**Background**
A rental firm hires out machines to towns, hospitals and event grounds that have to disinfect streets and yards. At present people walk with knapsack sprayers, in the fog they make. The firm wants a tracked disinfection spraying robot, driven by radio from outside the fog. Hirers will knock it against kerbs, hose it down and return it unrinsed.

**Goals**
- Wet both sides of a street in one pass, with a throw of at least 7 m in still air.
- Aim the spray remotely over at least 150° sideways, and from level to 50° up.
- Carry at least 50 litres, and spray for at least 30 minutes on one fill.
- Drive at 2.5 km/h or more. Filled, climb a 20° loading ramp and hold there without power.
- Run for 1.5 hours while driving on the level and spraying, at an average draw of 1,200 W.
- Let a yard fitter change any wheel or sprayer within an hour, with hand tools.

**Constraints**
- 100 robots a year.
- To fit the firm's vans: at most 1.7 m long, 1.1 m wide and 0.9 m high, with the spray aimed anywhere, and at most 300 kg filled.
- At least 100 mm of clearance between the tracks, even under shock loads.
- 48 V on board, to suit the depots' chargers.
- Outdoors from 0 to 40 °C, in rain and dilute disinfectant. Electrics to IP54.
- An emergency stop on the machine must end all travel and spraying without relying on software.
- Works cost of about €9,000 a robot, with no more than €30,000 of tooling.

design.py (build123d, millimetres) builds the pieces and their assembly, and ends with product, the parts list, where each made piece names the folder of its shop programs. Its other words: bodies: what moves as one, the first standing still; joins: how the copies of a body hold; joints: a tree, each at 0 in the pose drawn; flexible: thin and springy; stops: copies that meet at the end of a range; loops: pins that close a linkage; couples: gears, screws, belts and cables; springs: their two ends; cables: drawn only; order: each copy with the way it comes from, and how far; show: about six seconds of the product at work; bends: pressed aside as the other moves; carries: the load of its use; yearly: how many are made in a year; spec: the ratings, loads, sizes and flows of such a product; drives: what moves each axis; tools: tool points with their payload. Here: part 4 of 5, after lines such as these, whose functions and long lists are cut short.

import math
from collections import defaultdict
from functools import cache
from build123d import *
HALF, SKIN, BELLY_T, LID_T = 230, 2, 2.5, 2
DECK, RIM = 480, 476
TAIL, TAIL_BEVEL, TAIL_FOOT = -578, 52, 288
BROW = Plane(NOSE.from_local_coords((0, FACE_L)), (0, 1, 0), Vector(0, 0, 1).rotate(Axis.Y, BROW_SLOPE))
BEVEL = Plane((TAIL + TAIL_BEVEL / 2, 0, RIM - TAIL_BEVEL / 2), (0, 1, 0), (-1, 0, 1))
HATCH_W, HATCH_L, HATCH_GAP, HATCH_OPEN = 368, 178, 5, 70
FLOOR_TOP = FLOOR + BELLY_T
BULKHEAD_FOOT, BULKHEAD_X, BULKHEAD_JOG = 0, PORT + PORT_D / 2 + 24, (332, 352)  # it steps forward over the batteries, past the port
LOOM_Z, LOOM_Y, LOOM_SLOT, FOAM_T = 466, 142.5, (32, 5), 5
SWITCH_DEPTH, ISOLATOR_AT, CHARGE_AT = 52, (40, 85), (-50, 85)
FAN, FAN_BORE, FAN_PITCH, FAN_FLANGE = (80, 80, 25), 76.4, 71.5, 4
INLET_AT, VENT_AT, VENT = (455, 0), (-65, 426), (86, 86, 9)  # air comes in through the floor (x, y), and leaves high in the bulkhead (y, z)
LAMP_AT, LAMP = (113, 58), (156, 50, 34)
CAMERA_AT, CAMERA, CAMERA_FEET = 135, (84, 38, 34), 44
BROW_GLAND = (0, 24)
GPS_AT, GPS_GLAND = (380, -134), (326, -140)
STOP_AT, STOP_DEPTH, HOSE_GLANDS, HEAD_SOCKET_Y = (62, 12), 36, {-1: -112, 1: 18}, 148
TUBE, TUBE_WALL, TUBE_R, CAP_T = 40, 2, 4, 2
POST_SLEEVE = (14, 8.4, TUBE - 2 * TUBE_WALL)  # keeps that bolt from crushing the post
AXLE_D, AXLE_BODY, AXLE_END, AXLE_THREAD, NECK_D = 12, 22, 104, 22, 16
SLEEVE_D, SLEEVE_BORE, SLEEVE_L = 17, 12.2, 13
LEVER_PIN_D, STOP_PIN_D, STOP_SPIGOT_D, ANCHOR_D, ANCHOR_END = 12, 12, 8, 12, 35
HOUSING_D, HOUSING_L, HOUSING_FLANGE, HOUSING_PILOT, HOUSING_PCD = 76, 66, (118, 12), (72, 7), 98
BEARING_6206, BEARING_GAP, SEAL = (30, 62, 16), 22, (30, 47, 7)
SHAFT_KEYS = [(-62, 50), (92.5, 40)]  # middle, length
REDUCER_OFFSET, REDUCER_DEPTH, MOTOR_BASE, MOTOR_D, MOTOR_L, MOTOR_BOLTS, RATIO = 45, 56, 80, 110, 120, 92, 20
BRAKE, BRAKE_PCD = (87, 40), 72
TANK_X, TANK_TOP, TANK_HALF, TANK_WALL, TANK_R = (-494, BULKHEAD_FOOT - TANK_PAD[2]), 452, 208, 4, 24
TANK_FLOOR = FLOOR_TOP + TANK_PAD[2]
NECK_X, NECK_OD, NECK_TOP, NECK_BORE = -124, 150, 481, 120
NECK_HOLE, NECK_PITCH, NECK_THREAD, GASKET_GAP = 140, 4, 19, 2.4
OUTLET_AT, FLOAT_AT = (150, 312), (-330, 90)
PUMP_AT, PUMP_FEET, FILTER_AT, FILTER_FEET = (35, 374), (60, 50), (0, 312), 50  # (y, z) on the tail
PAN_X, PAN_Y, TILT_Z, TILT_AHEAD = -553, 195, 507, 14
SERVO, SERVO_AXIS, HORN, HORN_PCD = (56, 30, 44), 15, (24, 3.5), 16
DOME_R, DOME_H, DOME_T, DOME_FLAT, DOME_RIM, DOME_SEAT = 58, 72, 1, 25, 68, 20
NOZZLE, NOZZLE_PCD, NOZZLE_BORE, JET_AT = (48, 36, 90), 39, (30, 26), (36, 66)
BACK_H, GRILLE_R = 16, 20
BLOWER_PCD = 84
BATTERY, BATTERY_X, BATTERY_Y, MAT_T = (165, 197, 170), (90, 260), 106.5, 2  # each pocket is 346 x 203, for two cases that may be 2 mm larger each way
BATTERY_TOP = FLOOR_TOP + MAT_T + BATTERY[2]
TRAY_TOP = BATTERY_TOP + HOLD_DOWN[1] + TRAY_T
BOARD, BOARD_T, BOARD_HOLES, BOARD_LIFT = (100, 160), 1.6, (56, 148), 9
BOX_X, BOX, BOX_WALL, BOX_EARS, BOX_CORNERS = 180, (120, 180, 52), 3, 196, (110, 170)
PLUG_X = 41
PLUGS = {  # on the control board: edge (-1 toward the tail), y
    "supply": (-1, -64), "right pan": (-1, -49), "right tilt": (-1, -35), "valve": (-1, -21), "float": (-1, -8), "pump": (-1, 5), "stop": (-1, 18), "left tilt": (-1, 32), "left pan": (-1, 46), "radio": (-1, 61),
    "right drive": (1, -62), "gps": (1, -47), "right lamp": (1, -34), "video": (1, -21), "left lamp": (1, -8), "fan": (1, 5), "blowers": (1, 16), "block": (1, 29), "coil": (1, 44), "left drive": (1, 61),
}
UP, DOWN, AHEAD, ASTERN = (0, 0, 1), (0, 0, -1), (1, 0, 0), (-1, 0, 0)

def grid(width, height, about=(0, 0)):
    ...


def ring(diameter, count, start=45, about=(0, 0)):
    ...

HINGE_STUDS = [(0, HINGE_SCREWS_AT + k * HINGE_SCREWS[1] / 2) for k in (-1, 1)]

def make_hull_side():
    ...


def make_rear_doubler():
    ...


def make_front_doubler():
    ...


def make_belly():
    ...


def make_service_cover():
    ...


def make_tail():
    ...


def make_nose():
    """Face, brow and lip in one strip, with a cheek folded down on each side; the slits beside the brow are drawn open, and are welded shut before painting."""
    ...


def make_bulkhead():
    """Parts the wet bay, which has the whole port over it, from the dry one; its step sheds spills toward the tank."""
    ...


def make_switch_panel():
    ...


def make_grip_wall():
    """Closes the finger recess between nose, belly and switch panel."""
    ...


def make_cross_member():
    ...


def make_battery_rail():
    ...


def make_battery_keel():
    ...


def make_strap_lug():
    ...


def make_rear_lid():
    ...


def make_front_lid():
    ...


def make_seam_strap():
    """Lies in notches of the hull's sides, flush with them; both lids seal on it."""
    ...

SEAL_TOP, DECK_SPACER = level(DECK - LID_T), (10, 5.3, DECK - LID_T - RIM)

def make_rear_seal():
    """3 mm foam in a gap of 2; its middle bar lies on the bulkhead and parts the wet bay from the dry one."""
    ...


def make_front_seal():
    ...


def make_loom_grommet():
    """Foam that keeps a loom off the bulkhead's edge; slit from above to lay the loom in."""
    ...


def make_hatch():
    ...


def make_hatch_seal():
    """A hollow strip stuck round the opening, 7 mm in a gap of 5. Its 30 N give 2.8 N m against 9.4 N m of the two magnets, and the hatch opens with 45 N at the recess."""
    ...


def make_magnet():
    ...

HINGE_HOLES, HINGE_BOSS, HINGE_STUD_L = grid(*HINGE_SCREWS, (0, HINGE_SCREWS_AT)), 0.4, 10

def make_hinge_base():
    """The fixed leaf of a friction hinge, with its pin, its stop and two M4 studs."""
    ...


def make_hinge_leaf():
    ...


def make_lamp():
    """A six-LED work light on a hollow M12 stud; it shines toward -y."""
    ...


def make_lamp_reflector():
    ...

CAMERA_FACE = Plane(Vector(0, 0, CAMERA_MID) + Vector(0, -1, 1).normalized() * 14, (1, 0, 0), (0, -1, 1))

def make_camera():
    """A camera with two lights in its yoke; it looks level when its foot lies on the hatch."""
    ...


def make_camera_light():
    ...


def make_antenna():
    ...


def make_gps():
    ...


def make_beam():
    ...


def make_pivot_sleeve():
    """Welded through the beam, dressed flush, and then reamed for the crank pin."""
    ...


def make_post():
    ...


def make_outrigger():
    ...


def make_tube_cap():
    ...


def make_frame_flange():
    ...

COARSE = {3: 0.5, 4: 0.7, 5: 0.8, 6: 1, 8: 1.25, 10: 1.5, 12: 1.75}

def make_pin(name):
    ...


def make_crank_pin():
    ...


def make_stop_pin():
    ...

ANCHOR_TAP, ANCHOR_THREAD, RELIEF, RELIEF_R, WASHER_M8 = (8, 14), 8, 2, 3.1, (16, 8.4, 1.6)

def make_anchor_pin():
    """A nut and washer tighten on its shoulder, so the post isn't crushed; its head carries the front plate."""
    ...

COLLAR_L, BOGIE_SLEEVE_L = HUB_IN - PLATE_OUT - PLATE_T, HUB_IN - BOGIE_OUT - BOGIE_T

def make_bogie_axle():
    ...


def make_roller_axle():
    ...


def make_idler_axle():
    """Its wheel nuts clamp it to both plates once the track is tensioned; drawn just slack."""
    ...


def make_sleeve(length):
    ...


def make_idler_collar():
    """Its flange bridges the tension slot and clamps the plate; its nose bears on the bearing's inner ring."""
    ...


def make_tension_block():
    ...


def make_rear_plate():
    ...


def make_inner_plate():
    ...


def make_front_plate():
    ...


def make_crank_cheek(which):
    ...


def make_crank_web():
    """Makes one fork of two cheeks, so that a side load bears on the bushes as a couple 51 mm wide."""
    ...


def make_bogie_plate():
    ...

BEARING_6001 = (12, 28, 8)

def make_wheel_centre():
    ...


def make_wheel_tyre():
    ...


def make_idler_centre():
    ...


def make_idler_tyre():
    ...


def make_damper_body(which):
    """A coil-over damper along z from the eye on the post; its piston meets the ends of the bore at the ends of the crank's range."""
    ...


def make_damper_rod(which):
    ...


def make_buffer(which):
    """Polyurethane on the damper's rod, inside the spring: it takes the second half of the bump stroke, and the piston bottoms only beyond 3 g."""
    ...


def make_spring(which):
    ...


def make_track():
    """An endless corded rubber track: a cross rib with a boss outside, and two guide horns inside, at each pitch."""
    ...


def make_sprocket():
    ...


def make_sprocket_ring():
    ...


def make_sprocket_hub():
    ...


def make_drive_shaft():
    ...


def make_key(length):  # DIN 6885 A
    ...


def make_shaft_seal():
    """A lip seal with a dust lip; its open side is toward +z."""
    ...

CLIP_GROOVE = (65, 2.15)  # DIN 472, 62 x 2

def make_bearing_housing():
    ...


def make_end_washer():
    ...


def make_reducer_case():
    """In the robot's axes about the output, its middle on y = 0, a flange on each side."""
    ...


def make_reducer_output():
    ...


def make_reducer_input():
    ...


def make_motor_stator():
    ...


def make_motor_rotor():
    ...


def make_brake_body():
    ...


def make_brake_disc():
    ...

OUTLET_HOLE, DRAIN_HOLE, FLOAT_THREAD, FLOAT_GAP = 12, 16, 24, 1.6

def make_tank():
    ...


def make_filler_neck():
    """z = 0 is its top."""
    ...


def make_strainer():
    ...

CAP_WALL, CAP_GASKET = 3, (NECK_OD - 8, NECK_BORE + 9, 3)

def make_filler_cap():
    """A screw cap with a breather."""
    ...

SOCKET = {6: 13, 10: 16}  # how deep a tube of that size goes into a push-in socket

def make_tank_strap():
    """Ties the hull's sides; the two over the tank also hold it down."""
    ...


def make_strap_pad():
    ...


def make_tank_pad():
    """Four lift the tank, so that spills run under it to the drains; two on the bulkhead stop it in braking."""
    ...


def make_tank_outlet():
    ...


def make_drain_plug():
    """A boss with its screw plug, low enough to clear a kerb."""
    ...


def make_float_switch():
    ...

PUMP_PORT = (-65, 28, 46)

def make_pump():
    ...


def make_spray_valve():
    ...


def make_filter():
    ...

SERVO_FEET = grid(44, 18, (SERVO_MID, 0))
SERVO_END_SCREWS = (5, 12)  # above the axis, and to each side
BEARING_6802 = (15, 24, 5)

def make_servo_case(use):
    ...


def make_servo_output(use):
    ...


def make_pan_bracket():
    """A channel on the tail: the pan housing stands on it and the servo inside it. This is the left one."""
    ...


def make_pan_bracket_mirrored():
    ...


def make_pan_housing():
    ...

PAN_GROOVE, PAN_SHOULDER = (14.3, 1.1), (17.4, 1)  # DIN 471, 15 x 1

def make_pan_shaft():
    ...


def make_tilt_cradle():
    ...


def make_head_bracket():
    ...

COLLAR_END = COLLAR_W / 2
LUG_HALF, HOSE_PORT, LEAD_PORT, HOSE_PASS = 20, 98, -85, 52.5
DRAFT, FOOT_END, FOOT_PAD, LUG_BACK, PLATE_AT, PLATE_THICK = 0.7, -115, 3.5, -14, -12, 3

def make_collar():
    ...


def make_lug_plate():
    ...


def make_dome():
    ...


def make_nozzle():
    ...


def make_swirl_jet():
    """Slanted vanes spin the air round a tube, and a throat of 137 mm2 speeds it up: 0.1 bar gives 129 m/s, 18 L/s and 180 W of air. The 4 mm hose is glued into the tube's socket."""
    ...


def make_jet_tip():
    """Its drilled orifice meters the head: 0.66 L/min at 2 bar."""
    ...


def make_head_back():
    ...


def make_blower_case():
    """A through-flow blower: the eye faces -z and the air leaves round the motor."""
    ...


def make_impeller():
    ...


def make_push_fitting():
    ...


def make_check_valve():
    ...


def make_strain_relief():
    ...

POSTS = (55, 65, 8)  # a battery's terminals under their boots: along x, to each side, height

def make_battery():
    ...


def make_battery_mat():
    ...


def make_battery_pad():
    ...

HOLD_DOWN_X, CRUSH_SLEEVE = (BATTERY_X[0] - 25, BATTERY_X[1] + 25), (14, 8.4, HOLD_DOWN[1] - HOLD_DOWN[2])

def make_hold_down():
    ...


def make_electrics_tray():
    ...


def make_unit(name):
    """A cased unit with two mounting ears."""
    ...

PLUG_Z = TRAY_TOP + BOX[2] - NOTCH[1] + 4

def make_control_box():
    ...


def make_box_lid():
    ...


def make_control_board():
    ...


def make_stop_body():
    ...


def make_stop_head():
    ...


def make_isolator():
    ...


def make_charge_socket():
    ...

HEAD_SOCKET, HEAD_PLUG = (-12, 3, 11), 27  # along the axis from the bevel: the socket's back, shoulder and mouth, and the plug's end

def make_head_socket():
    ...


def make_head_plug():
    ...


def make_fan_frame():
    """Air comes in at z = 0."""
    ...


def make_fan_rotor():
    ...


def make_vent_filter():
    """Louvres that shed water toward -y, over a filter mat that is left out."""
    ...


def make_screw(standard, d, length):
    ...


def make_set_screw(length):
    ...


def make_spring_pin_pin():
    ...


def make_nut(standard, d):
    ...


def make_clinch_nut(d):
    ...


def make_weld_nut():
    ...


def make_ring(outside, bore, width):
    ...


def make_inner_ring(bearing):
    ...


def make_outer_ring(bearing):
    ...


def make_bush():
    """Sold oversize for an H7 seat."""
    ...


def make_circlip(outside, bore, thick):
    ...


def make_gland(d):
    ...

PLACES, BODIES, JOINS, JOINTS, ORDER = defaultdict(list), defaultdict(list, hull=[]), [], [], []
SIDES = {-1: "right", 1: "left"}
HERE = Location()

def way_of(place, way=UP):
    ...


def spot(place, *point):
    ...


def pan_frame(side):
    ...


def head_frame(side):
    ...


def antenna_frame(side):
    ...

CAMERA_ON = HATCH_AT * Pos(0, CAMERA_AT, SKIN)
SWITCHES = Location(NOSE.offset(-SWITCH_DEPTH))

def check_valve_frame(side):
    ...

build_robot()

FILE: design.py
# ---------------------------------------------------------------- cables and hoses
# 48 V, 80 A: four batteries in series, 80 A fuse, isolator, contactor; 10 mm2. The distribution block has three rails: minus, plus from
# ahead of the contactor (converter, 10 A fuse; brakes and voltage sense, 2 A), and plus from behind it (drives and blowers).
#   Track motors: one controller each (20 A lasting, 50 A peak, 40 A fuse) on 4 mm2; three phases of 4 mm2 and a Hall lead. Each is set to 4.5 N m at its motor, for the idlers' sake.
#   Brakes: 0.4 A each; plus comes through the stop button and the block, and minus is switched by the motor's controller.
#   Blowers: 8.3 A each on 1 mm2 from a 10 A slow fuse; a third core brings their speed signal from the board by way of the block.
#   Charging: 10 A, by a 15 A fuse of its own to the batteries' side of the isolator, so the robot charges switched off. The charger's plug
#   earths a pilot core, which holds the contactor and the board's relay off.
# 12 V, 10 A: the converter feeds the control board, where each branch has a resettable fuse. Lamps (1.5 A each), fan (0.2 A), camera and
#   radio hang on it directly; pump (2.5 A, pulsed down to 0.66 L/min a head at 2 bar), valve (0.4 A) and the four servos (signal and 1 A
#   each) hang behind the board's 16 A relay. The board sends throttle to both controllers, and reads float, GPS and battery voltage.
# The stop button works without the processor. Its first contact feeds the coils of contactor (0.5 A) and relay, so all eight drives, pump
#   and valve lose their supply; its second feeds both brakes, which close even while the motors generate.
# No two plugs of different use fit each other's socket, and each head unplugs at the tail.
CABLES = []
RED, BLACK, CLEAR = "red rubber", "black rubber", "#dfe6ea plastic"
LEAD_R, GLAND_TOP, LOOM_X = 3.4, 22, BULKHEAD_X + 26


def point(body, at, way):
    return [body, [round(v, 2) for v in at], [round(v, 3) for v in Vector(way).normalized()]]


def run(d, corners, body="hull"):
    """Straight from corner to corner, with a bend at each."""
    corners = [Vector(c) for c in corners]
    ways = [(b - a).normalized() for a, b in zip(corners, corners[1:])]
    points = [(corners[0], ways[0])]
    for corner, before, after in zip(corners[1:], ways, ways[1:]):
        reach = LEAD_R * d * math.tan(math.radians(before.get_angle(after) / 2))
        bend = [(corner - before * reach, before), (corner + after * reach, after)]
        if before.get_angle(after) > 60:
            middle = (after - before).normalized() * (math.hypot(reach, LEAD_R * d) - LEAD_R * d)
            bend.insert(1, (corner + middle, before + after))
        points += bend[(bend[0][0] - points[-1][0]).dot(before) < 1:]
    if (corners[-1] - points[-1][0]).dot(ways[-1]) < 1:
        points.pop()
    return [point(body, *p) for p in [*points, (corners[-1], ways[-1])]]


def via(body, place, at, way):
    return [point(body, spot(place, *at), way_of(place, way))]


def cable(d, finish, *stretches):
    CABLES.append({"d": d, "finish": finish, "through": [p for stretch in stretches for p in stretch]})


def lead(d, finish, *corners):
    cable(d, finish, run(d, corners))


def plug(name, out=None):
    """Up from a plug on the board and out through its notch, as far as x = out."""
    edge, y = PLUGS[name]
    x = BOX_X + edge * PLUG_X
    return [(x, y, TRAY_TOP + BOARD_LIFT + BOARD_T + 7), (x, y, PLUG_Z), (out or x + edge * 44, y, PLUG_Z)]


def aft(name, y):
    return [*plug(name), (LOOM_X, y, LOOM_Z)]


def to_socket(y):
    """Off the tank's top, down, and up into a head's socket in the tail's bevel."""
    return [(-507, y, LOOM_Z), spot(Location(BEVEL), y, 0, -64), spot(Location(BEVEL), y, 0, HEAD_SOCKET[0])]

def from_plug(d, y):
    return run(d, [spot(Location(BEVEL), y, 0, HEAD_PLUG + out) for out in (0, 2)])


def wire_power():
    z, (rear, front) = BATTERY_TOP + 5, (x + POSTS[0] for x in BATTERY_X)
    inner, outer, round_end = BATTERY_Y - POSTS[1], BATTERY_Y + POSTS[1], HOLD_DOWN_X[0] - 15
    lead(7, RED, (front - 9, outer, z), (front - 40, outer, z), (rear + 40, inner, z), (rear + 9, inner, z))
    lead(7, RED, (rear - 9, outer, z), (round_end, outer, z), (round_end, -outer, z), (rear - 9, -outer, z))
    lead(7, RED, (rear + 9, -inner, z), (rear + 40, -inner, z), (front - 40, -outer, z), (front - 9, -outer, z))
    lead(7, RED, (front + 9, -inner, z), (384, -inner, z), (384, -80, 373), (323, -80, 373))
    lead(7, BLACK, (front + 9, inner, z), (384, inner, z), (384, 20, 373), (327, 20, 373))
    studs = [[spot(SWITCHES, ISOLATOR_AT[0] + k * 13, ISOLATOR_AT[1] + up, -43) for up in (5, reach)] for k, reach in ((-1, 190), (1, 212))]
    lead(7, RED, (300, -80, 381), (300, -80, studs[0][1][2]), *studs[0][::-1])
    lead(7, RED, *studs[1], (312, 82, studs[1][1][2]), (312, 82, 411))
    lead(7, RED, (288, 84, 411), (288, 84, 440), (288, 34, 440), (288, 34, 377))
    lead(7, RED, (322, 80, 398), (366, 80, 398), (366, 33, 373), (327, 33, 373))
    for finish, aside, end in ((BLACK, 4, (327, 46)), (RED, -4, (323, -90))):  # minus and pilot to the block, plus to the charging fuse
        lead(5, finish, *[spot(SWITCHES, CHARGE_AT[0] + aside, CHARGE_AT[1], depth) for depth in (-22, -57)], (470, end[1], 373), (*end, 373))
    lead(6, BLACK, (318, 18, 377), (318, 18, 416), (125, -160, 416), (125, -160, 385))
    lead(5, BLACK, *plug("supply", 104), (104, -100, 370), (104, -123, 370))
    for side, y in ((-1, 22), (1, 42)):
        lead(8, BLACK, (281, y, 373), (252, y, 373), (252, side * 112, 373))
        for d, z in ((9, 386), (5, 372)):  # phases, Hall sensors
            lead(d, BLACK, (327, side * 125, z), (348, side * 125, z), (368, side * 104, z), (392, side * 104, z))
        lead(4, BLACK, (310, side * 166, 399), (310, side * 166, 432), (363.5, side * 166, 432))
        lead(4, BLACK, *plug(f"{SIDES[side]} drive", 268), (268, side * 112, PLUG_Z))
        lead(4, BLACK, (308, 40 + 6 * side, 377), (308, 40 + 6 * side, 464), (350, side * 140, 464), (371, side * 140, 447))  # the brake's plus


def wire_nose():
    lead(4, BLACK, *plug("coil", 255), (282.5, 67, PLUG_Z))
    for name, x in (("block", 298), ("blowers", 306)):
        lead(4, BLACK, *plug(name, x), (x, PLUGS[name][1], 377))
    fan_y, fan_z = PLUGS["fan"][1], FLOOR_TOP + FAN[2] - FAN_FLANGE / 2
    lead(3, BLACK, *plug("fan", 398), (398, fan_y, fan_z), (INLET_AT[0] - FAN[0] / 2, fan_y, fan_z))
    lead(4, BLACK, *plug("radio", 104), (104, 105, 368), (104, 130, 368))
    for side, name in SIDES.items():
        lead(4, BLACK, *plug(f"{name} lamp", 460), *[spot(Location(BROW), side * LAMP_AT[0], LAMP_AT[1], depth) for depth in (-40, -12)])
        stud, y = [spot(antenna_frame(side), 0, 0, depth) for depth in (-12, -37)], 160 + 15 * side
        lead(3, BLACK, *stud, (480, side * 217, 430), (150, side * 217, 430), (112, y, 430), (112, y, 377))
    brow = [spot(Location(BROW), *BROW_GLAND, depth) for depth in (-50, -20, GLAND_TOP)]
    cable(4, BLACK, run(4, [*plug("video", 470), brow[0], brow[2]]), via("hull", HERE, (554, 0, 476), (1, 0, -0.1)), via("hull", HERE, (574, 0, 447), (0.3, 0, -1)),
          via("hatch", CAMERA_ON * Location(CAMERA_FACE), (0, 0, -CAMERA[2]), (0, -0.4, 1)))
    gland_at = Pos(*GPS_GLAND, DECK)
    cable(3, BLACK, run(3, [*plug("gps", 262), (*GPS_GLAND, 432), spot(gland_at, 0, 0, GLAND_TOP)]), via("hull", gland_at, (11, 1, 33), AHEAD), via("hull", gland_at, (32, 4, 13), (0.6, 0.1, -1)))


def wire_tail():
    lead(4, BLACK, *aft("float", 130), (-240, 130, LOOM_Z), (-285, FLOAT_AT[1], LOOM_Z), (FLOAT_AT[0] + 8, FLOAT_AT[1], LOOM_Z))
    lead(4, BLACK, *aft("pump", 135), (-380, 135, LOOM_Z), (-460, 34, LOOM_Z), (-503, 34, LOOM_Z), (-503, 34, PUMP_AT[1]), (-519, 34, PUMP_AT[1]))
    lead(4, BLACK, *aft("stop", 140), (-390, 140, LOOM_Z), (-440, STOP_AT[0], LOOM_Z), *[spot(Location(BEVEL), STOP_AT[0], y, 4 - STOP_DEPTH) for y in (-54, STOP_AT[1] - 9.5)])
    lead(4, BLACK, *aft("valve", -135), (-300, -135, LOOM_Z), (-440, -30, LOOM_Z), (-480, -30, LOOM_Z), (-506, -30, 434), (-517.5, -30, 434))
    for side, name in SIDES.items():
        y = side * 185
        lead(4, BLACK, *aft(f"{name} pan", side * 155), (-30, side * 155, LOOM_Z), (-90, y, LOOM_Z), (-512, y, LOOM_Z), (-512, y, 376), (PAN_X + SERVO[1] / 2, y, 376))
        servo_y, blower_y, pan_at, at = side * (HEAD_SOCKET_Y - 2.7), side * (HEAD_SOCKET_Y + 2.2), pan_frame(side), head_frame(side)
        lead(4, BLACK, *aft(f"{name} tilt", servo_y), *to_socket(servo_y))
        cable(4, BLACK, from_plug(4, servo_y), via("hull", HERE, (-578, servo_y, 510), (0.4, 0, 1)),
              via(f"{name} pan", pan_at, (-34, side * 16, 545), (0.6, -side * 0.8, 0)), via(f"{name} pan", pan_at, (-18, 0, TILT_Z + SERVO[1] / 2), DOWN))
        tilt = f"{name} tilt"
        lead(5, BLACK, (318, 37 + 7 * side, 377), (318, 37 + 7 * side, 446), (150, blower_y, 446), (LOOM_X, blower_y, LOOM_Z), *to_socket(blower_y))
        cable(5, BLACK, from_plug(5, blower_y), via(tilt, at, (side * 30, -148, -12), (-side * 0.6, -0.8, 1)), via(tilt, at, (side * 8, -166, 36), (-side * 0.2, 0.3, 1)), via(tilt, at, (0, -122, 63), (0, 1, 0)),
              run(5, [spot(at, 0, LEAD_PORT, z) for z in (COLLAR_END + 17, COLLAR_END - 8)], tilt), via(tilt, at, (0, -68, 0), (0, 1, -0.1)), via(tilt, at, (0, -48, -2), (0, 1, -0.1)))


CHECK_HALF = 17
HOSE_LOOPS = {-1: [((-530, -52, 512), (0.7, 0.3, 0.65)), ((-474, -52, 618), (0.1, -0.2, 1))], 1: [((-606, 14, 530), (-0.3, -0.1, 1)), ((-600, 14, 616), (0.4, 0.3, 0.9))]}


def lay_hoses():
    wall_x, (pump_y, pump_z), (outlet_y, outlet_z) = TAIL + SKIN + 31, PUMP_AT, OUTLET_AT
    lead(10, CLEAR, (TANK_X[0] + 22, *OUTLET_AT), (-400, *OUTLET_AT), (-380, 100, TANK_FLOOR + 12))
    cable(10, CLEAR, via("hull", HERE, (TANK_X[0] - 17, outlet_y - 26 + SOCKET[10], outlet_z), (0, -1, 0)), via("hull", HERE, (TANK_X[0] - 17, outlet_y - 28, outlet_z), (0, -1, 0)),
          *[via("hull", HERE, (wall_x, FILTER_AT[0] + y, FILTER_AT[1]), (0, -1, 0)) for y in (57, 55 - SOCKET[10])])
    bend = (pump_z - FILTER_AT[1]) / 2
    cable(10, CLEAR, *[via("hull", HERE, (wall_x, y, z), way) for y, z, way in ((SOCKET[10] - 55, FILTER_AT[1], (0, -1, 0)), (-85, FILTER_AT[1], (0, -1, 0)), (-85 - bend, FILTER_AT[1] + bend, UP), (-85, pump_z, (0, 1, 0)), (pump_y - 110 + SOCKET[10], pump_z, (0, 1, 0)))])
    for side, name in SIDES.items():
        tilt, at, valve = f"{name} tilt", head_frame(side), check_valve_frame(side)
        socket = [(TAIL + SKIN + PUMP_PORT[2], pump_y + PUMP_PORT[0] + side * y, pump_z + PUMP_PORT[1] + 11) for y in (26 - SOCKET[6], 26)]
        cable(6, CLEAR, run(6, socket), run(6, [spot(Location(BEVEL), HOSE_GLANDS[side], 0, z) for z in (-12, GLAND_TOP)]),
              *[via("hull", HERE, *bow) for bow in HOSE_LOOPS[side]], run(6, [spot(valve, 0, 0, z) for z in (CHECK_HALF, -CHECK_HALF)], tilt),
              run(6, [spot(at, 0, HOSE_PORT, z + PLATE_AT) for z in (-17, 0)], tilt))
        cable(4, CLEAR, run(4, [spot(at, 0, y, z) for y, z in ((HOSE_PORT, PLATE_AT), (HOSE_PORT, 8), (HOSE_PASS, 8), (HOSE_PASS, 50), (28, 76), (0, 76), (0, DOME_SEAT + DOME_H + 18))], tilt))


wire_power()
wire_nose()
wire_tail()
lay_hoses()

if __name__ == "__main__":
    assembly = Compound(children=[
        *[at * make_hull_side() for at in PLACES["Hull side"]],  # Hull side
        *[at * make_tail() for at in PLACES["Tail"]],  # Tail
        *[at * make_nose() for at in PLACES["Nose"]],  # Nose
        *[at * make_bulkhead() for at in PLACES["Bulkhead"]],  # Bulkhead
        *[at * make_switch_panel() for at in PLACES["Switch panel"]],  # Switch panel
        *[at * make_grip_wall() for at in PLACES["Grip wall"]],  # Grip wall
        *[at * make_service_cover() for at in PLACES["Service cover"]],  # Service cover
        *[at * make_rear_lid() for at in PLACES["Rear lid"]],  # Rear lid
        *[at * make_front_lid() for at in PLACES["Front lid"]],  # Front lid
        *[at * make_seam_strap() for at in PLACES["Seam strap"]],  # Seam strap
        *[at * make_hatch() for at in PLACES["Hatch"]],  # Hatch
        *[at * make_belly() for at in PLACES["Belly"]],  # Belly
        *[at * make_rear_doubler() for at in PLACES["Rear doubler"]],  # Rear doubler
        *[at * make_front_doubler() for at in PLACES["Front doubler"]],  # Front doubler
        *[at * make_cross_member() for at in PLACES["Cross member"]],  # Cross member
        *[at * make_battery_rail() for at in PLACES["Battery rail"]],  # Battery rail
        *[at * make_battery_keel() for at in PLACES["Battery keel"]],  # Battery keel
        *[at * make_strap_lug() for at in PLACES["Strap lug"]],  # Strap lug
        *[at * make_beam() for at in PLACES["Beam"]],  # Beam
        *[at * make_pivot_sleeve() for at in PLACES["Pivot sleeve"]],  # Pivot sleeve
        *[at * make_post() for at in PLACES["Post"]],  # Post
        *[at * make_outrigger() for at in PLACES["Outrigger"]],  # Outrigger
        *[at * make_tube_cap() for at in PLACES["Tube cap"]],  # Tube cap
        *[at * make_frame_flange() for at in PLACES["Frame flange"]],  # Frame flange
        *[at * make_rear_seal() for at in PLACES["Rear seal"]],  # Rear seal
        *[at * make_front_seal() for at in PLACES["Front seal"]],  # Front seal
        *[at * make_loom_grommet() for at in PLACES["Loom grommet"]],  # Loom grommet
        *[at * make_strap_pad() for at in PLACES["Strap pad"]],  # Strap pad
        *[at * make_hatch_seal() for at in PLACES["Hatch seal"]],  # Hatch seal
        *[at * make_battery_mat() for at in PLACES["Battery mat"]],  # Battery mat
        *[at * make_battery_pad() for at in PLACES["Battery pad"]],  # Battery pad
        *[at * make_tank_pad() for at in PLACES["Tank pad"]],  # Tank pad
        *[at * make_pin("Frame boss") for at in PLACES["Frame boss"]],  # Frame boss
        *[at * make_pin("Plate spacer") for at in PLACES["Plate spacer"]],  # Plate spacer
        *[at * make_pin("Damper pin") for at in PLACES["Damper pin"]],  # Damper pin
        *[at * make_stop_pin() for at in PLACES["Stop pin"]],  # Stop pin
        *[at * make_crank_pin() for at in PLACES["Crank pin"]],  # Crank pin
        *[at * make_pin("Bogie pin") for at in PLACES["Bogie pin"]],  # Bogie pin
        *[at * make_anchor_pin() for at in PLACES["Anchor pin"]],  # Anchor pin
        *[at * make_bogie_axle() for at in PLACES["Bogie axle"]],  # Bogie axle
        *[at * make_roller_axle() for at in PLACES["Roller axle"]],  # Roller axle
        *[at * make_idler_axle() for at in PLACES["Idler axle"]],  # Idler axle
        *[at * make_sleeve(SLEEVE_L) for at in PLACES["Distance sleeve"]],  # Distance sleeve
        *[at * make_sleeve(BOGIE_SLEEVE_L) for at in PLACES["Bogie sleeve"]],  # Bogie sleeve
        *[at * make_sleeve(COLLAR_L) for at in PLACES["Axle collar"]],  # Axle collar
        *[at * make_idler_collar() for at in PLACES["Idler collar"]],  # Idler collar
        *[at * make_tension_block() for at in PLACES["Tension block"]],  # Tension block
        *[at * make_rear_plate() for at in PLACES["Rear plate"]],  # Rear plate
        *[at * make_inner_plate() for at in PLACES["Inner plate"]],  # Inner plate
        *[at * make_front_plate() for at in PLACES["Front plate"]],  # Front plate
        *[at * make_bogie_plate() for at in PLACES["Bogie plate"]],  # Bogie plate
        *[at * make_crank_web() for at in PLACES["Crank web"]],  # Crank web
        *[at * make_crank_cheek("rear") for at in PLACES["Rear crank cheek"]],  # Rear crank cheek
        *[at * make_damper_body("rear") for at in PLACES["Rear damper body"]],  # Rear damper body
        *[at * make_damper_rod("rear") for at in PLACES["Rear damper rod"]],  # Rear damper rod
        *[at * make_spring("rear") for at in PLACES["Rear spring"]],  # Rear spring
        *[at * make_buffer("rear") for at in PLACES["Rear buffer"]],  # Rear buffer
        *[at * make_crank_cheek("front") for at in PLACES["Front crank cheek"]],  # Front crank cheek
        *[at * make_damper_body("front") for at in PLACES["Front damper body"]],  # Front damper body
        *[at * make_damper_rod("front") for at in PLACES["Front damper rod"]],  # Front damper rod
        *[at * make_spring("front") for at in PLACES["Front spring"]],  # Front spring
        *[at * make_buffer("front") for at in PLACES["Front buffer"]],  # Front buffer
        *[at * make_wheel_centre() for at in PLACES["Wheel centre"]],  # Wheel centre
        *[at * make_wheel_tyre() for at in PLACES["Wheel tyre"]],  # Wheel tyre
        *[at * make_idler_centre() for at in PLACES["Idler centre"]],  # Idler centre
        *[at * make_idler_tyre() for at in PLACES["Idler tyre"]],  # Idler tyre
        *[at * make_track() for at in PLACES["Track"]],  # Track
        *[at * make_sprocket() for at in PLACES["Sprocket"]],  # Sprocket
        *[at * make_sprocket_hub() for at in PLACES["Sprocket hub"]],  # Sprocket hub
        *[at * make_drive_shaft() for at in PLACES["Drive shaft"]],  # Drive shaft
        *[at * make_bearing_housing() for at in PLACES["Bearing housing"]],  # Bearing housing
        *[at * make_end_washer() for at in PLACES["End washer"]],  # End washer
        *[at * make_sprocket_ring() for at in PLACES["Sprocket ring"]],  # Sprocket ring
        *[at * make_key(SHAFT_KEYS[0][1]) for at in PLACES["Long key"]],  # Long key
        *[at * make_key(SHAFT_KEYS[1][1]) for at in PLACES["Short key"]],  # Short key
        *[at * make_reducer_case() for at in PLACES["Reducer case"]],  # Reducer case
        *[at * make_reducer_output() for at in PLACES["Reducer output"]],  # Reducer output
        *[at * make_reducer_input() for at in PLACES["Reducer input"]],  # Reducer input
        *[at * make_motor_stator() for at in PLACES["Motor stator"]],  # Motor stator
        *[at * make_motor_rotor() for at in PLACES["Motor rotor"]],  # Motor rotor
        *[at * make_brake_body() for at in PLACES["Brake body"]],  # Brake body
        *[at * make_brake_disc() for at in PLACES["Brake disc"]],  # Brake disc
        *[at * make_tank() for at in PLACES["Tank"]],  # Tank
        *[at * make_tank_strap() for at in PLACES["Tank strap"]],  # Tank strap
        *[at * make_filler_neck() for at in PLACES["Filler neck"]],  # Filler neck
        *[at * make_filler_cap() for at in PLACES["Filler cap"]],  # Filler cap
        *[at * make_ring(*CAP_GASKET) for at in PLACES["Cap gasket"]],  # Cap gasket
        *[at * make_strainer() for at in PLACES["Filler strainer"]],  # Filler strainer
        *[at * make_tank_outlet() for at in PLACES["Tank outlet"]],  # Tank outlet
        *[at * make_drain_plug() for at in PLACES["Drain plug"]],  # Drain plug
        *[at * make_float_switch() for at in PLACES["Float switch"]],  # Float switch
        *[at * make_ring(34, FLOAT_THREAD, 2) for at in PLACES["Float gasket"]],  # Float gasket
        *[at * make_nut("ISO4035", FLOAT_THREAD) for at in PLACES["Float nut"]],  # Float nut
        *[at * make_pump() for at in PLACES["Pump"]],  # Pump
        *[at * make_spray_valve() for at in PLACES["Spray valve"]],  # Spray valve
        *[at * make_filter() for at in PLACES["Line filter"]],  # Line filter
        *[at * make_pan_bracket() for at in PLACES["Left pan bracket"]],  # Left pan bracket
        *[at * make_pan_bracket_mirrored() for at in PLACES["Right pan bracket"]],  # Right pan bracket
        *[at * make_pan_housing() for at in PLACES["Pan housing"]],  # Pan housing
        *[at * make_pan_shaft() for at in PLACES["Pan shaft"]],  # Pan shaft
        *[at * make_tilt_cradle() for at in PLACES["Tilt cradle"]],  # Tilt cradle
        *[at * make_head_bracket() for at in PLACES["Head bracket"]],  # Head bracket
        *[at * make_servo_case("pan") for at in PLACES["Pan servo case"]],  # Pan servo case
        *[at * make_servo_output("pan") for at in PLACES["Pan servo output"]],  # Pan servo output
        *[at * make_servo_case("tilt") for at in PLACES["Tilt servo case"]],  # Tilt servo case
        *[at * make_servo_output("tilt") for at in PLACES["Tilt servo output"]],  # Tilt servo output
        *[at * make_collar() for at in PLACES["Collar"]],  # Collar
        *[at * make_lug_plate() for at in PLACES["Lug plate"]],  # Lug plate
        *[at * make_head_back() for at in PLACES["Head back"]],  # Head back
        *[at * make_swirl_jet() for at in PLACES["Swirl jet"]],  # Swirl jet
        *[at * make_jet_tip() for at in PLACES["Jet tip"]],  # Jet tip
        *[at * make_dome() for at in PLACES["Dome"]],  # Dome
        *[at * make_nozzle() for at in PLACES["Nozzle"]],  # Nozzle
        *[at * make_blower_case() for at in PLACES["Blower case"]],  # Blower case
        *[at * make_impeller() for at in PLACES["Blower impeller"]],  # Blower impeller
        *[at * make_push_fitting() for at in PLACES["Hose fitting"]],  # Hose fitting
        *[at * make_check_valve() for at in PLACES["Check valve"]],  # Check valve
        *[at * make_strain_relief() for at in PLACES["Strain relief"]],  # Strain relief
        *[at * make_hinge_base() for at in PLACES["Hinge base"]],  # Hinge base
        *[at * make_hinge_leaf() for at in PLACES["Hinge leaf"]],  # Hinge leaf
        *[at * make_magnet() for at in PLACES["Magnet"]],  # Magnet
        *[at * make_ring(*DECK_SPACER) for at in PLACES["Deck spacer"]],  # Deck spacer
        *[at * make_lamp() for at in PLACES["Lamp housing"]],  # Lamp housing
        *[at * make_lamp_reflector() for at in PLACES["Lamp reflector"]],  # Lamp reflector
        *[at * make_camera() for at in PLACES["Camera"]],  # Camera
        *[at * make_camera_light() for at in PLACES["Camera light"]],  # Camera light
        *[at * make_antenna() for at in PLACES["Antenna"]],  # Antenna
        *[at * make_gps() for at in PLACES["GPS receiver"]],  # GPS receiver
        *[at * make_battery() for at in PLACES["Battery"]],  # Battery
        *[at * make_ring(*CRUSH_SLEEVE) for at in PLACES["Crush sleeve"]],  # Crush sleeve
        *[at * make_ring(*POST_SLEEVE) for at in PLACES["Post sleeve"]],  # Post sleeve
        *[at * make_hold_down() for at in PLACES["Hold down"]],  # Hold down
        *[at * make_electrics_tray() for at in PLACES["Electrics tray"]],  # Electrics tray
        *[at * make_control_box() for at in PLACES["Control box"]],  # Control box
        *[at * make_box_lid() for at in PLACES["Box lid"]],  # Box lid
        *[at * make_control_board() for at in PLACES["Control board"]],  # Control board
        *[at * make_unit("Motor controller") for at in PLACES["Motor controller"]],  # Motor controller
        *[at * make_unit("Converter") for at in PLACES["Converter"]],  # Converter
        *[at * make_unit("Contactor") for at in PLACES["Contactor"]],  # Contactor
        *[at * make_unit("Fuse holder") for at in PLACES["Fuse holder"]],  # Fuse holder
        *[at * make_unit("Distribution block") for at in PLACES["Distribution block"]],  # Distribution block
        *[at * make_unit("Radio") for at in PLACES["Radio"]],  # Radio
        *[at * make_stop_body() for at in PLACES["Stop button body"]],  # Stop button body
        *[at * make_stop_head() for at in PLACES["Stop button head"]],  # Stop button head
        *[at * make_isolator() for at in PLACES["Isolator"]],  # Isolator
        *[at * make_charge_socket() for at in PLACES["Charge socket"]],  # Charge socket
        *[at * make_head_socket() for at in PLACES["Head socket"]],  # Head socket
        *[at * make_head_plug() for at in PLACES["Head plug"]],  # Head plug
        *[at * make_fan_frame() for at in PLACES["Fan frame"]],  # Fan frame
        *[at * make_fan_rotor() for at in PLACES["Fan rotor"]],  # Fan rotor
        *[at * make_vent_filter() for at in PLACES["Vent filter"]],  # Vent filter
        *[at * make_nut("ISO4035", 22) for at in PLACES["Panel nut"]],  # Panel nut
        *[at * make_inner_ring(BEARING_6001) for at in PLACES["Wheel bearing inner ring"]],  # Wheel bearing inner ring
        *[at * make_outer_ring(BEARING_6001) for at in PLACES["Wheel bearing outer ring"]],  # Wheel bearing outer ring
        *[at * make_inner_ring(BEARING_6802) for at in PLACES["Pan bearing inner ring"]],  # Pan bearing inner ring
        *[at * make_outer_ring(BEARING_6802) for at in PLACES["Pan bearing outer ring"]],  # Pan bearing outer ring
        *[at * make_inner_ring(BEARING_6206) for at in PLACES["Drive bearing inner ring"]],  # Drive bearing inner ring
        *[at * make_outer_ring(BEARING_6206) for at in PLACES["Drive bearing outer ring"]],  # Drive bearing outer ring
        *[at * make_shaft_seal() for at in PLACES["Shaft seal"]],  # Shaft seal
        *[at * make_circlip(CLIP_GROOVE[0], 55, 2) for at in PLACES["Bore circlip"]],  # Bore circlip
        *[at * make_circlip(18.6, PAN_GROOVE[0], 1) for at in PLACES["Shaft circlip"]],  # Shaft circlip
        *[at * make_bush() for at in PLACES["Pivot bush"]],  # Pivot bush
        *[at * make_spring_pin_pin() for at in PLACES["Cross pin"]],  # Cross pin
        *[at * make_clinch_nut(4) for at in PLACES["Clinch nut M4"]],  # Clinch nut M4
        *[at * make_clinch_nut(5) for at in PLACES["Clinch nut M5"]],  # Clinch nut M5
        *[at * make_weld_nut() for at in PLACES["Weld nut"]],  # Weld nut
        *[at * make_gland(12) for at in PLACES["Gland M12"]],  # Gland M12
        *[at * make_nut("ISO4035", 12) for at in PLACES["Gland nut M12"]],  # Gland nut M12
        *[at * make_nut("ISO4035", 16) for at in PLACES["Gland nut M16"]],  # Gland nut M16
        *[at * make_ring(*WASHER_M8) for at in PLACES["Washer M8"]],  # Washer M8
        *[at * make_nut("ISO10511", 4) for at in PLACES["Lock nut M4"]],  # Lock nut M4
        *[at * make_nut("ISO10511", 8) for at in PLACES["Lock nut M8"]],  # Lock nut M8
        *[at * make_nut("ISO10511", 12) for at in PLACES["Lock nut M12"]],  # Lock nut M12
        *[at * make_nut("ISO4035", 8) for at in PLACES["Thin nut M8"]],  # Thin nut M8
        *[at * make_nut("ISO4035", 12) for at in PLACES["Thin nut M12"]],  # Thin nut M12
        *[at * make_screw("ISO7380", 3, 6) for at in PLACES["Button screw M3x6"]],  # Button screw M3x6
        *[at * make_screw("ISO7380", 3, 8) for at in PLACES["Button screw M3x8"]],  # Button screw M3x8
        *[at * make_screw("ISO7380", 4, 6) for at in PLACES["Button screw M4x6"]],  # Button screw M4x6
        *[at * make_screw("ISO7380", 4, 8) for at in PLACES["Button screw M4x8"]],  # Button screw M4x8
        *[at * make_screw("ISO7380", 4, 10) for at in PLACES["Button screw M4x10"]],  # Button screw M4x10
        *[at * make_screw("ISO7380", 4, 12) for at in PLACES["Button screw M4x12"]],  # Button screw M4x12
        *[at * make_screw("ISO7380", 4, 16) for at in PLACES["Button screw M4x16"]],  # Button screw M4x16
        *[at * make_screw("ISO7380", 5, 8) for at in PLACES["Button screw M5x8"]],  # Button screw M5x8
        *[at * make_screw("ISO7380", 5, 12) for at in PLACES["Button screw M5x12"]],  # Button screw M5x12
        *[at * make_screw("ISO7380", 6, 12) for at in PLACES["Button screw M6x12"]],  # Button screw M6x12
        *[at * make_screw("ISO7380", 6, 16) for at in PLACES["Button screw M6x16"]],  # Button screw M6x16
        *[at * make_screw("ISO7380", 6, 16) for at in PLACES["Boss screw"]],  # Boss screw
        *[at * make_screw("ISO7380", 8, 16) for at in PLACES["Button screw M8x16"]],  # Button screw M8x16
        *[at * make_screw("ISO7380", 10, 20) for at in PLACES["Button screw M10x20"]],  # Button screw M10x20
        *[at * make_screw("ISO4762", 3, 12) for at in PLACES["Cap screw M3x12"]],  # Cap screw M3x12
        *[at * make_screw("ISO4762", 4, 50) for at in PLACES["Cap screw M4x50"]],  # Cap screw M4x50
        *[at * make_screw("ISO4762", 6, 35) for at in PLACES["Cap screw M6x35"]],  # Cap screw M6x35
        *[at * make_screw("ISO4762", 8, 20) for at in PLACES["Cap screw M8x20"]],  # Cap screw M8x20
        *[at * make_screw("ISO4762", 8, 35) for at in PLACES["Cap screw M8x35"]],  # Cap screw M8x35
        *[at * make_screw("ISO4762", 10, 25) for at in PLACES["Shaft screw"]],  # Shaft screw
        *[at * make_screw("ISO4017", 10, 25) for at in PLACES["Bolt M10x25"]],  # Bolt M10x25
        *[at * make_screw("ISO4017", 8, 55) for at in PLACES["Post bolt"]],  # Post bolt
        *[at * make_screw("ISO4017", 12, 160) for at in PLACES["Tension screw"]],  # Tension screw
        *[at * make_screw("ISO4017", 8, 200) for at in PLACES["Battery bolt"]],  # Battery bolt
        *[at * make_screw("TAPPING", 2.9, 9.5) for at in PLACES["Tapping screw small"]],  # Tapping screw small
        *[at * make_set_screw(8) for at in PLACES["Set screw M4x8"]],  # Set screw M4x8
    ])


def male(d, start, end, pitch=None, at=(0, 0)):
    return {"male": True, "d": d, "pitch": pitch or COARSE[d], "from": [*at, start], "to": [*at, end]}


def female(d, start, end, pitch=None):
    return {"male": False, "d": d, "pitch": pitch or COARSE[d], "from": list(start), "to": list(end)}


def tapped(d, centres, start, end, pitch=None):
    return [female(d, (*c, start), (*c, end), pitch) for c in centres]


BLUE, ORANGE = "#62bdea paint", "#f2672a paint"
MOTOR = "brushless motor 48 V 650 W, 1500 rpm, 4.1 N m, Hall sensors, IP65"
REDUCER = "right-angle hypoid reducer 20:1, size 50, hollow shaft 25"
MOTOR_BRAKE = "spring-applied brake 4 N m, 48 V 20 W, bore 14, with hand release"
PAN_SERVO = "steel-gear servo 12 V, 4 N m (12 at stall), with potentiometer, 8 mm hexagon shaft, IP66"
TILT_SERVO = "steel-gear servo 12 V, 4 N m (12 at stall), with potentiometer, two horns, IP66"
BLOWER = "brushless blower 48 V 400 W, 26000 rpm, 18 L/s at 0.1 bar, with impeller, sealed motor and potted driver, IP54"
REAR_DAMPER = "coil-over damper 126 mm between eyes, with bump buffer, spring 95 N/mm, free length 103"  # 860 N a bogie: it stands as drawn with a full tank
FRONT_DAMPER = "coil-over damper 110 mm between eyes, with bump buffer, spring 95 N/mm, free length 83"  # 770 N a bogie, with the track's tension
WORK_LIGHT = "LED work light 12 V 18 W, six LEDs, IP67"
FPV_CAMERA = "camera 12 V 4 W with two lights, IP67"
STOP_BUTTON = "emergency stop button 22 mm, 40 mm head, twist release, 2 NC, 5 A, IP65"
TANK_CAP = "vented tank cap M150 x 4, polyethylene, with EPDM gasket"
FLOAT_SWITCH = "float level switch 285 mm with reed contact, M24 x 1.5, polypropylene, with EPDM gasket"
HINGE = "stainless torque hinge 36 mm, 0.5 N m, with two M4 studs and a stop at 70 degrees"
ROAD_WHEEL = "castor wheel 130 x 31, elastic rubber on a ribbed nylon centre, seats for two 6001, 150 kg"
IDLER_WHEEL = "six-spoke castor wheel 200 x 27, rubber on a nylon centre, seats for two 6001, 100 kg"
BAY_FAN = "axial fan 80 x 80 x 25, 12 V 2.2 W, 64 m3/h"
AXLE_THREADS = [male(12, k * AXLE_END, k * (AXLE_END - AXLE_THREAD)) for k in (-1, 1)]
REDUCER_THREADS = tapped(8, grid(MOTOR_BOLTS, MOTOR_BOLTS, (-REDUCER_OFFSET, 0)), MOTOR_BASE, MOTOR_BASE - 12) + [female(8, (x, k * REDUCER_DEPTH, z), (x, k * (REDUCER_DEPTH - 16), z)) for k in (-1, 1) for x, z in ring(HOUSING_PCD, 4)]
PUMP_THREADS = tapped(5, grid(*PUMP_FEET), 0, 8) + [female(13.16, PUMP_PORT, (PUMP_PORT[0], PUMP_PORT[1] - 12, PUMP_PORT[2]), 1.337)]
TILT_SERVO_THREADS = [female(3, (x, SERVO_END_SCREWS[0], k * SERVO_END_SCREWS[1]), (x + depth, SERVO_END_SCREWS[0], k * SERVO_END_SCREWS[1])) for x, depth in ((SERVO_AXIS, -7), (SERVO_AXIS - SERVO[0], 7)) for k in (-1, 1)]
HORN_THREADS = [thread for k in (-1, 1) for thread in tapped(3, ring(HORN_PCD, 4), k * (SERVO[2] / 2 + HORN[1]), k * (SERVO[2] / 2 + 0.2))]
FLOWS = [  # air from each head's grille to its nozzle, and liquid through each jet; the way from tank to jet is in the hoses
    flow
    for at in map(head_frame, SIDES)
    for flow in ({"of": "air", "bar": 0.1, "in": spot(at, 0, 0, 1.5 - COLLAR_END - BACK_H), "out": spot(at, 0, 8, DOME_SEAT + DOME_H + NOZZLE[2] - 2), "bore": 3},
                 {"of": "water", "bar": 2, "in": spot(at, 0, 0, DOME_SEAT + DOME_H + 20), "out": spot(at, 0, 0, DOME_SEAT + DOME_H + NOZZLE[2] - 4), "bore": 0.8})
]

product = {
    "name": "Tracked disinfection spraying robot",
    "yearly": 100,
    "pieces": {  # "foam" is closed-cell EPDM, and the 6001 and 6802 bearings are the sealed 2RS kind
        "Hull side": {"folder": "hull_side", "material": "steel DC01", "finish": BLUE},
        "Tail": {"folder": "tail", "material": "steel DC01", "finish": BLUE},
        "Nose": {"folder": "nose", "material": "steel DC01", "finish": BLUE},
        "Bulkhead": {"folder": "bulkhead", "material": "steel DC01", "finish": BLUE},
        "Switch panel": {"folder": "switch_panel", "material": "steel DC01", "finish": BLUE},
        "Grip wall": {"folder": "grip_wall", "material": "steel DC01", "finish": BLUE},
        "Service cover": {"folder": "service_cover", "material": "aluminium 5052-H32", "finish": BLUE},
        "Rear lid": {"folder": "rear_lid", "material": "aluminium 5052-H32", "finish": BLUE},
        "Front lid": {"folder": "front_lid", "material": "aluminium 5052-H32", "finish": BLUE},
        "Seam strap": {"folder": "seam_strap", "material": "aluminium 5052-H32", "finish": BLUE},
        "Hatch": {"folder": "hatch", "material": "aluminium 5052-H32", "finish": BLUE},
        "Belly": {"folder": "belly", "material": "mild steel S235", "finish": BLUE},
        "Rear doubler": {"folder": "rear_doubler", "material": "mild steel S235", "finish": BLUE},
        "Front doubler": {"folder": "front_doubler", "material": "mild steel S235", "finish": BLUE},
        "Cross member": {"folder": "cross_member", "material": "mild steel S235", "finish": BLUE},
        "Battery rail": {"folder": "battery_rail", "material": "mild steel S235", "finish": BLUE},
        "Battery keel": {"folder": "battery_keel", "material": "mild steel S235", "finish": BLUE},
        "Strap lug": {"folder": "strap_lug", "material": "mild steel S235", "finish": BLUE},
        "Beam": {"folder": "beam", "material": "mild steel S235", "finish": BLUE},
        "Pivot sleeve": {"folder": "pivot_sleeve", "material": "mild steel S235", "finish": BLUE},
        "Post": {"folder": "post", "material": "mild steel S235", "finish": BLUE},
        "Outrigger": {"folder": "outrigger", "material": "mild steel S235", "finish": BLUE},
        "Tube cap": {"folder": "tube_cap", "material": "mild steel S235", "finish": BLUE},
        "Frame flange": {"folder": "frame_flange", "material": "mild steel S235", "finish": BLUE},
        "Rear seal": {"folder": "rear_seal", "material": "foam", "finish": "black foam"},
        "Front seal": {"folder": "front_seal", "material": "foam", "finish": "black foam"},
        "Loom grommet": {"folder": "loom_grommet", "material": "foam", "finish": "black foam"},
        "Strap pad": {"folder": "strap_pad", "material": "foam", "finish": "black foam"},
        "Hatch seal": {"bought": "self-adhesive hollow EPDM sponge profile, 7 wide and 7 high, 35 N/m at 2 mm of squeeze, 0.9 m", "material": "foam", "finish": "black foam", "grams": 9},
        "Battery mat": {"folder": "battery_mat", "material": "rubber EPDM", "finish": "black rubber"},
        "Battery pad": {"folder": "battery_pad", "material": "foam", "finish": "black foam"},
        "Tank pad": {"folder": "tank_pad", "material": "rubber EPDM", "finish": "black rubber"},
        "Frame boss": {"folder": "frame_boss", "material": "mild steel S235", "finish": BLUE},
        "Plate spacer": {"folder": "plate_spacer", "material": "free-cutting steel 11SMnPb30", "finish": "zinc steel"},
        "Damper pin": {"folder": "damper_pin", "material": "free-cutting steel 11SMnPb30", "finish": "zinc steel"},
        "Stop pin": {"folder": "stop_pin", "material": "steel C45", "finish": "zinc steel"},
        "Crank pin": {"folder": "crank_pin", "material": "steel C45", "finish": "zinc steel"},
        "Bogie pin": {"folder": "bogie_pin", "material": "steel C45", "finish": "zinc steel"},

        "Anchor pin": {"folder": "anchor_pin", "material": "steel C45", "finish": "zinc steel", "threads": [male(ANCHOR_THREAD, -ANCHOR_END, -RELIEF - TUBE / 2)]},
        "Bogie axle": {"folder": "bogie_axle", "material": "steel C45", "finish": BLUE, "threads": AXLE_THREADS},
        "Roller axle": {"folder": "roller_axle", "material": "steel C45", "finish": "zinc steel", "threads": AXLE_THREADS},
        "Idler axle": {"folder": "idler_axle", "material": "steel C45", "finish": "zinc steel", "threads": [*AXLE_THREADS, female(12, (-AXLE_BODY / 2, 0, 0), (AXLE_BODY / 2, 0, 0))]},
        "Distance sleeve": {"folder": "distance_sleeve", "material": "free-cutting steel 11SMnPb30", "finish": "zinc steel"},
        "Bogie sleeve": {"folder": "bogie_sleeve", "material": "free-cutting steel 11SMnPb30", "finish": "zinc steel"},
        "Axle collar": {"folder": "axle_collar", "material": "free-cutting steel 11SMnPb30", "finish": "zinc steel"},
        "Idler collar": {"folder": "idler_collar", "material": "free-cutting steel 11SMnPb30", "finish": "zinc steel"},
        "Tension block": {"folder": "tension_block", "material": "aluminium 6061-T6", "finish": "black anodised aluminium"},
        "Rear plate": {"folder": "rear_plate", "material": "mild steel S235", "finish": ORANGE},
        "Inner plate": {"folder": "inner_plate", "material": "mild steel S235", "finish": ORANGE},
        "Front plate": {"folder": "front_plate", "material": "mild steel S235", "finish": ORANGE},
        "Bogie plate": {"folder": "bogie_plate", "material": "mild steel S235", "finish": ORANGE},
        "Crank web": {"folder": "crank_web", "material": "mild steel S235", "finish": BLUE},
        "Rear crank cheek": {"folder": "rear_crank_cheek", "material": "mild steel S235", "finish": BLUE},
        "Rear damper body": {"bought": REAR_DAMPER, "material": "steel", "finish": "zinc steel", "grams": 170},
        "Rear damper rod": {"bought": REAR_DAMPER, "material": "steel", "finish": "chrome", "grams": 130},
        "Rear spring": {"bought": REAR_DAMPER, "material": "spring steel", "finish": "black paint", "grams": 160},
        "Rear buffer": {"bought": REAR_DAMPER, "material": "polyurethane rubber", "finish": "black rubber", "grams": 11},
        "Front crank cheek": {"folder": "front_crank_cheek", "material": "mild steel S235", "finish": BLUE},
        "Front damper body": {"bought": FRONT_DAMPER, "material": "steel", "finish": "zinc steel", "grams": 170},
        "Front damper rod": {"bought": FRONT_DAMPER, "material": "steel", "finish": "chrome", "grams": 130},
        "Front spring": {"bought": FRONT_DAMPER, "material": "spring steel", "finish": "black paint", "grams": 160},
        "Front buffer": {"bought": FRONT_DAMPER, "material": "polyurethane rubber", "finish": "black rubber", "grams": 7},
        "Wheel centre": {"bought": ROAD_WHEEL, "material": "PA6-GF30", "finish": "black plastic", "grams": 90},
        "Wheel tyre": {"bought": ROAD_WHEEL, "material": "rubber NR", "finish": "#1f55b5 rubber", "grams": 205},
        "Idler centre": {"bought": IDLER_WHEEL, "material": "PA6-GF30", "finish": "black plastic", "grams": 132},
        "Idler tyre": {"bought": IDLER_WHEEL, "material": "rubber NR", "finish": "#e6e4d8 rubber", "grams": 243},
        "Track": {"bought": "endless rubber track 170 x 68 x 39, aramid cord", "material": "rubber", "finish": "#383636 rubber", "grams": 8400},
        "Sprocket": {"folder": "sprocket", "material": "acetal (POM)", "finish": "black plastic"},
        "Sprocket hub": {"folder": "sprocket_hub", "material": "steel C45", "finish": "blackened steel"},
        "Drive shaft": {"folder": "drive_shaft", "material": "alloy steel 42CrMo4", "finish": "blackened steel"},
        "Bearing housing": {"folder": "bearing_housing", "material": "aluminium 6061-T6", "finish": "black anodised aluminium"},
        "End washer": {"folder": "end_washer", "material": "mild steel S235", "finish": "black paint"},
        "Sprocket ring": {"folder": "sprocket_ring", "material": "mild steel S235", "finish": "black paint"},
        "Long key": {"bought": "parallel key DIN6885 A 8 x 7 x 50, steel C45", "material": "steel C45", "finish": "steel", "grams": 21},
        "Short key": {"bought": "parallel key DIN6885 A 8 x 7 x 40, steel C45", "material": "steel C45", "finish": "steel", "grams": 17},
        "Reducer case": {"bought": REDUCER, "material": "aluminium", "finish": "grey paint", "grams": 2500, "threads": REDUCER_THREADS},
        "Reducer output": {"bought": REDUCER, "material": "steel", "finish": "steel", "grams": 900},
        "Reducer input": {"bought": REDUCER, "material": "steel", "finish": "steel", "grams": 500},
        "Motor stator": {"bought": MOTOR, "material": "aluminium", "finish": "black paint", "grams": 3000, "threads": tapped(4, ring(BRAKE_PCD, 3, 90), MOTOR_L, MOTOR_L - 12)},
        "Motor rotor": {"bought": MOTOR, "material": "steel", "finish": "steel", "grams": 1400},
        "Brake body": {"bought": MOTOR_BRAKE, "material": "steel", "finish": "zinc steel", "grams": 1080},
        "Brake disc": {"bought": MOTOR_BRAKE, "material": "steel", "finish": "black", "grams": 80},
        "Tank": {"folder": "tank", "material": "HDPE", "finish": "#eeeeea plastic"},
        "Tank strap": {"folder": "tank_strap", "material": "mild steel S235", "finish": "zinc steel"},
        "Filler neck": {"bought": "spin-weld filler neck M150 x 4, polyethylene", "material": "HDPE", "finish": "#eeeeea plastic", "grams": 125, "threads": [male(NECK_OD, -NECK_THREAD - 4, -1, NECK_PITCH)]},
        "Filler cap": {"bought": TANK_CAP, "material": "HDPE", "finish": "#eeeeea plastic", "grams": 90, "threads": tapped(NECK_OD, [(0, 0)], -NECK_THREAD, 0, NECK_PITCH)},
        "Cap gasket": {"bought": TANK_CAP, "material": "rubber EPDM", "finish": "black rubber", "grams": 9},
        "Filler strainer": {"bought": "filler strainer basket 120 mm, polypropylene", "material": "PP", "finish": "white plastic", "grams": 50},
        "Tank outlet": {"bought": "spin-weld push-in elbow for 10 mm tube, with dip tube, polyethylene", "material": "HDPE", "finish": "white plastic", "grams": 8},
        "Drain plug": {"bought": "spin-weld drain boss with gasketed socket plug, polyethylene", "material": "HDPE", "finish": "white plastic", "grams": 6},
        "Float switch": {"bought": FLOAT_SWITCH, "material": "PP", "finish": "white plastic", "grams": 35, "threads": [male(FLOAT_THREAD, -14, 0, 1.5)]},
        "Float gasket": {"bought": FLOAT_SWITCH, "material": "rubber EPDM", "finish": "black rubber", "grams": 1},
        "Float nut": {"bought": "lock nut M24 x 1.5, polypropylene", "material": "PP", "finish": "white plastic", "grams": 2, "threads": tapped(FLOAT_THREAD, [(0, 0)], 0, 6, 1.5)},
        "Pump": {"bought": "diaphragm pump 12 V 30 W, 2 L/min, 4 bar, IP65, with pressure switch, 10 mm push-in inlet and threaded inserts in its foot", "material": "PP", "finish": "black plastic", "grams": 620, "threads": PUMP_THREADS},
        "Spray valve": {"bought": "solenoid valve 2/2, G1/4, two 6 mm push-in outlets, 12 V 5 W, closed at rest, IP65", "material": "PP", "finish": "white plastic", "grams": 95, "threads": [male(13.16, -10, 0, 1.337)]},
        "Line filter": {"bought": "line filter 80 mesh, 10 mm push-in ports, foot with threaded inserts", "material": "PP", "finish": "clear", "grams": 70, "threads": tapped(5, [(-FILTER_FEET / 2, 0), (FILTER_FEET / 2, 0)], 0, 9)},
        "Left pan bracket": {"folder": "left_pan_bracket", "material": "steel DC01", "finish": "zinc steel"},
        "Right pan bracket": {"folder": "right_pan_bracket", "material": "steel DC01", "finish": "zinc steel"},
        "Pan housing": {"folder": "pan_housing", "material": "aluminium 6061-T6", "finish": "anodised aluminium"},
        "Pan shaft": {"folder": "pan_shaft", "material": "stainless steel 303", "finish": "stainless steel"},
        "Tilt cradle": {"folder": "tilt_cradle", "material": "aluminium 5052-H32", "finish": "anodised aluminium"},
        "Head bracket": {"folder": "head_bracket", "material": "steel DC01", "finish": "black paint"},
        "Pan servo case": {"bought": PAN_SERVO, "material": "aluminium", "finish": "grey anodised aluminium", "grams": 150, "threads": tapped(3, SERVO_FEET, -SERVO[2] / 2, 7 - SERVO[2] / 2)},
        "Pan servo output": {"bought": PAN_SERVO, "material": "steel", "finish": "steel", "grams": 20},
        "Tilt servo case": {"bought": TILT_SERVO, "material": "aluminium", "finish": "grey anodised aluminium", "grams": 150, "threads": TILT_SERVO_THREADS},
        "Tilt servo output": {"bought": TILT_SERVO, "material": "aluminium", "finish": "aluminium", "grams": 30, "threads": HORN_THREADS},
        "Collar": {"folder": "collar", "material": "ABS", "finish": "#2b2a2e plastic"},
        "Lug plate": {"folder": "lug_plate", "material": "PA12", "finish": "#2b2a2e plastic"},
        "Head back": {"folder": "head_back", "material": "PA12", "finish": "#14608c paint"},
        "Swirl jet": {"folder": "swirl_jet", "material": "PA12", "finish": "white plastic"},
        "Jet tip": {"folder": "jet_tip", "material": "stainless steel 316", "finish": "stainless steel"},
        "Dome": {"folder": "dome", "material": "stainless steel 304", "finish": "stainless steel"},
        "Nozzle": {"folder": "nozzle", "material": "aluminium 6061-T6", "finish": "nickel"},
        "Blower case": {"bought": BLOWER, "material": "aluminium", "finish": "black plastic", "grams": 430, "threads": tapped(4, ring(BLOWER_PCD, 4), 0, -7.5)},
        "Blower impeller": {"bought": BLOWER, "material": "aluminium", "finish": "aluminium", "grams": 130},
        "Hose fitting": {"bought": "push-in bulkhead reducer M12 x 1.5, 6 mm to 4 mm tube, polypropylene", "material": "PP", "finish": "black plastic", "grams": 3, "threads": [male(12, -10, 0, 1.5)]},
        "Check valve": {"bought": "push-in inline check valve for 6 mm tube, polypropylene", "material": "PP", "finish": "black plastic", "grams": 4},
        "Strain relief": {"bought": "snap-in strain relief sleeve for 5 mm cable, 12 mm hole", "material": "rubber", "finish": "black rubber", "grams": 2},
        "Hinge base": {"bought": HINGE, "material": "mild steel S235", "finish": BLUE, "grams": 17, "threads": [male(4, -HINGE_STUD_L, 0, at=at) for at in HINGE_STUDS]},
        "Hinge leaf": {"bought": HINGE, "material": "mild steel S235", "finish": BLUE, "grams": 28, "threads": tapped(4, HINGE_HOLES, HATCH_GAP, HINGE_BOSS)},
        "Magnet": {"bought": "MAGNET 12x5"},
        "Deck spacer": {"bought": "spacer washer 5.3 x 10 x 2, nylon", "material": "PA6", "finish": "white plastic", "grams": 0.2},
        "Lamp housing": {"bought": WORK_LIGHT, "material": "aluminium", "finish": "black paint", "grams": 260, "threads": [male(12, -12, 0, 1.5)]},
        "Lamp reflector": {"bought": WORK_LIGHT, "material": "PC", "finish": "chrome", "grams": 20},
        "Camera": {"bought": FPV_CAMERA, "material": "aluminium", "finish": "black paint", "grams": 150, "threads": tapped(4, [(-CAMERA_FEET / 2, 0), (CAMERA_FEET / 2, 0)], 0, 5)},
        "Camera light": {"bought": FPV_CAMERA, "material": "PC", "finish": "chrome", "grams": 2},
        "Antenna": {"bought": "rod antenna 2.4 GHz, 200 mm, M8 bulkhead stud", "material": "TPE", "finish": "black plastic", "grams": 25, "threads": [male(8, -12, 0)]},
        "GPS receiver": {"bought": "GPS and compass receiver 5 V, 54 mm, on foam tape", "material": "ABS", "finish": "black plastic", "grams": 35},
        "Battery": {"bought": "sealed lead-acid battery 12 V 45 Ah, with terminal boots and carrying handle", "material": "ABS", "finish": "dark grey plastic", "grams": 14000},
        "Post sleeve": {"bought": "bright steel spacer M8 x 36, outside 14", "material": "mild steel S235", "finish": "steel", "grams": 28},
        "Crush sleeve": {"bought": "aluminium round spacer M8 x 28, plain, outside 14", "material": "aluminium", "finish": "aluminium", "grams": 7.5},
        "Hold down": {"folder": "hold_down", "material": "mild steel S235", "finish": "zinc steel"},
        "Electrics tray": {"folder": "electrics_tray", "material": "aluminium 5052-H32", "finish": "aluminium"},
        "Control box": {"folder": "control_box", "material": "PA12", "finish": "grey plastic"},
        "Box lid": {"folder": "box_lid", "material": "PA12", "finish": "grey plastic"},
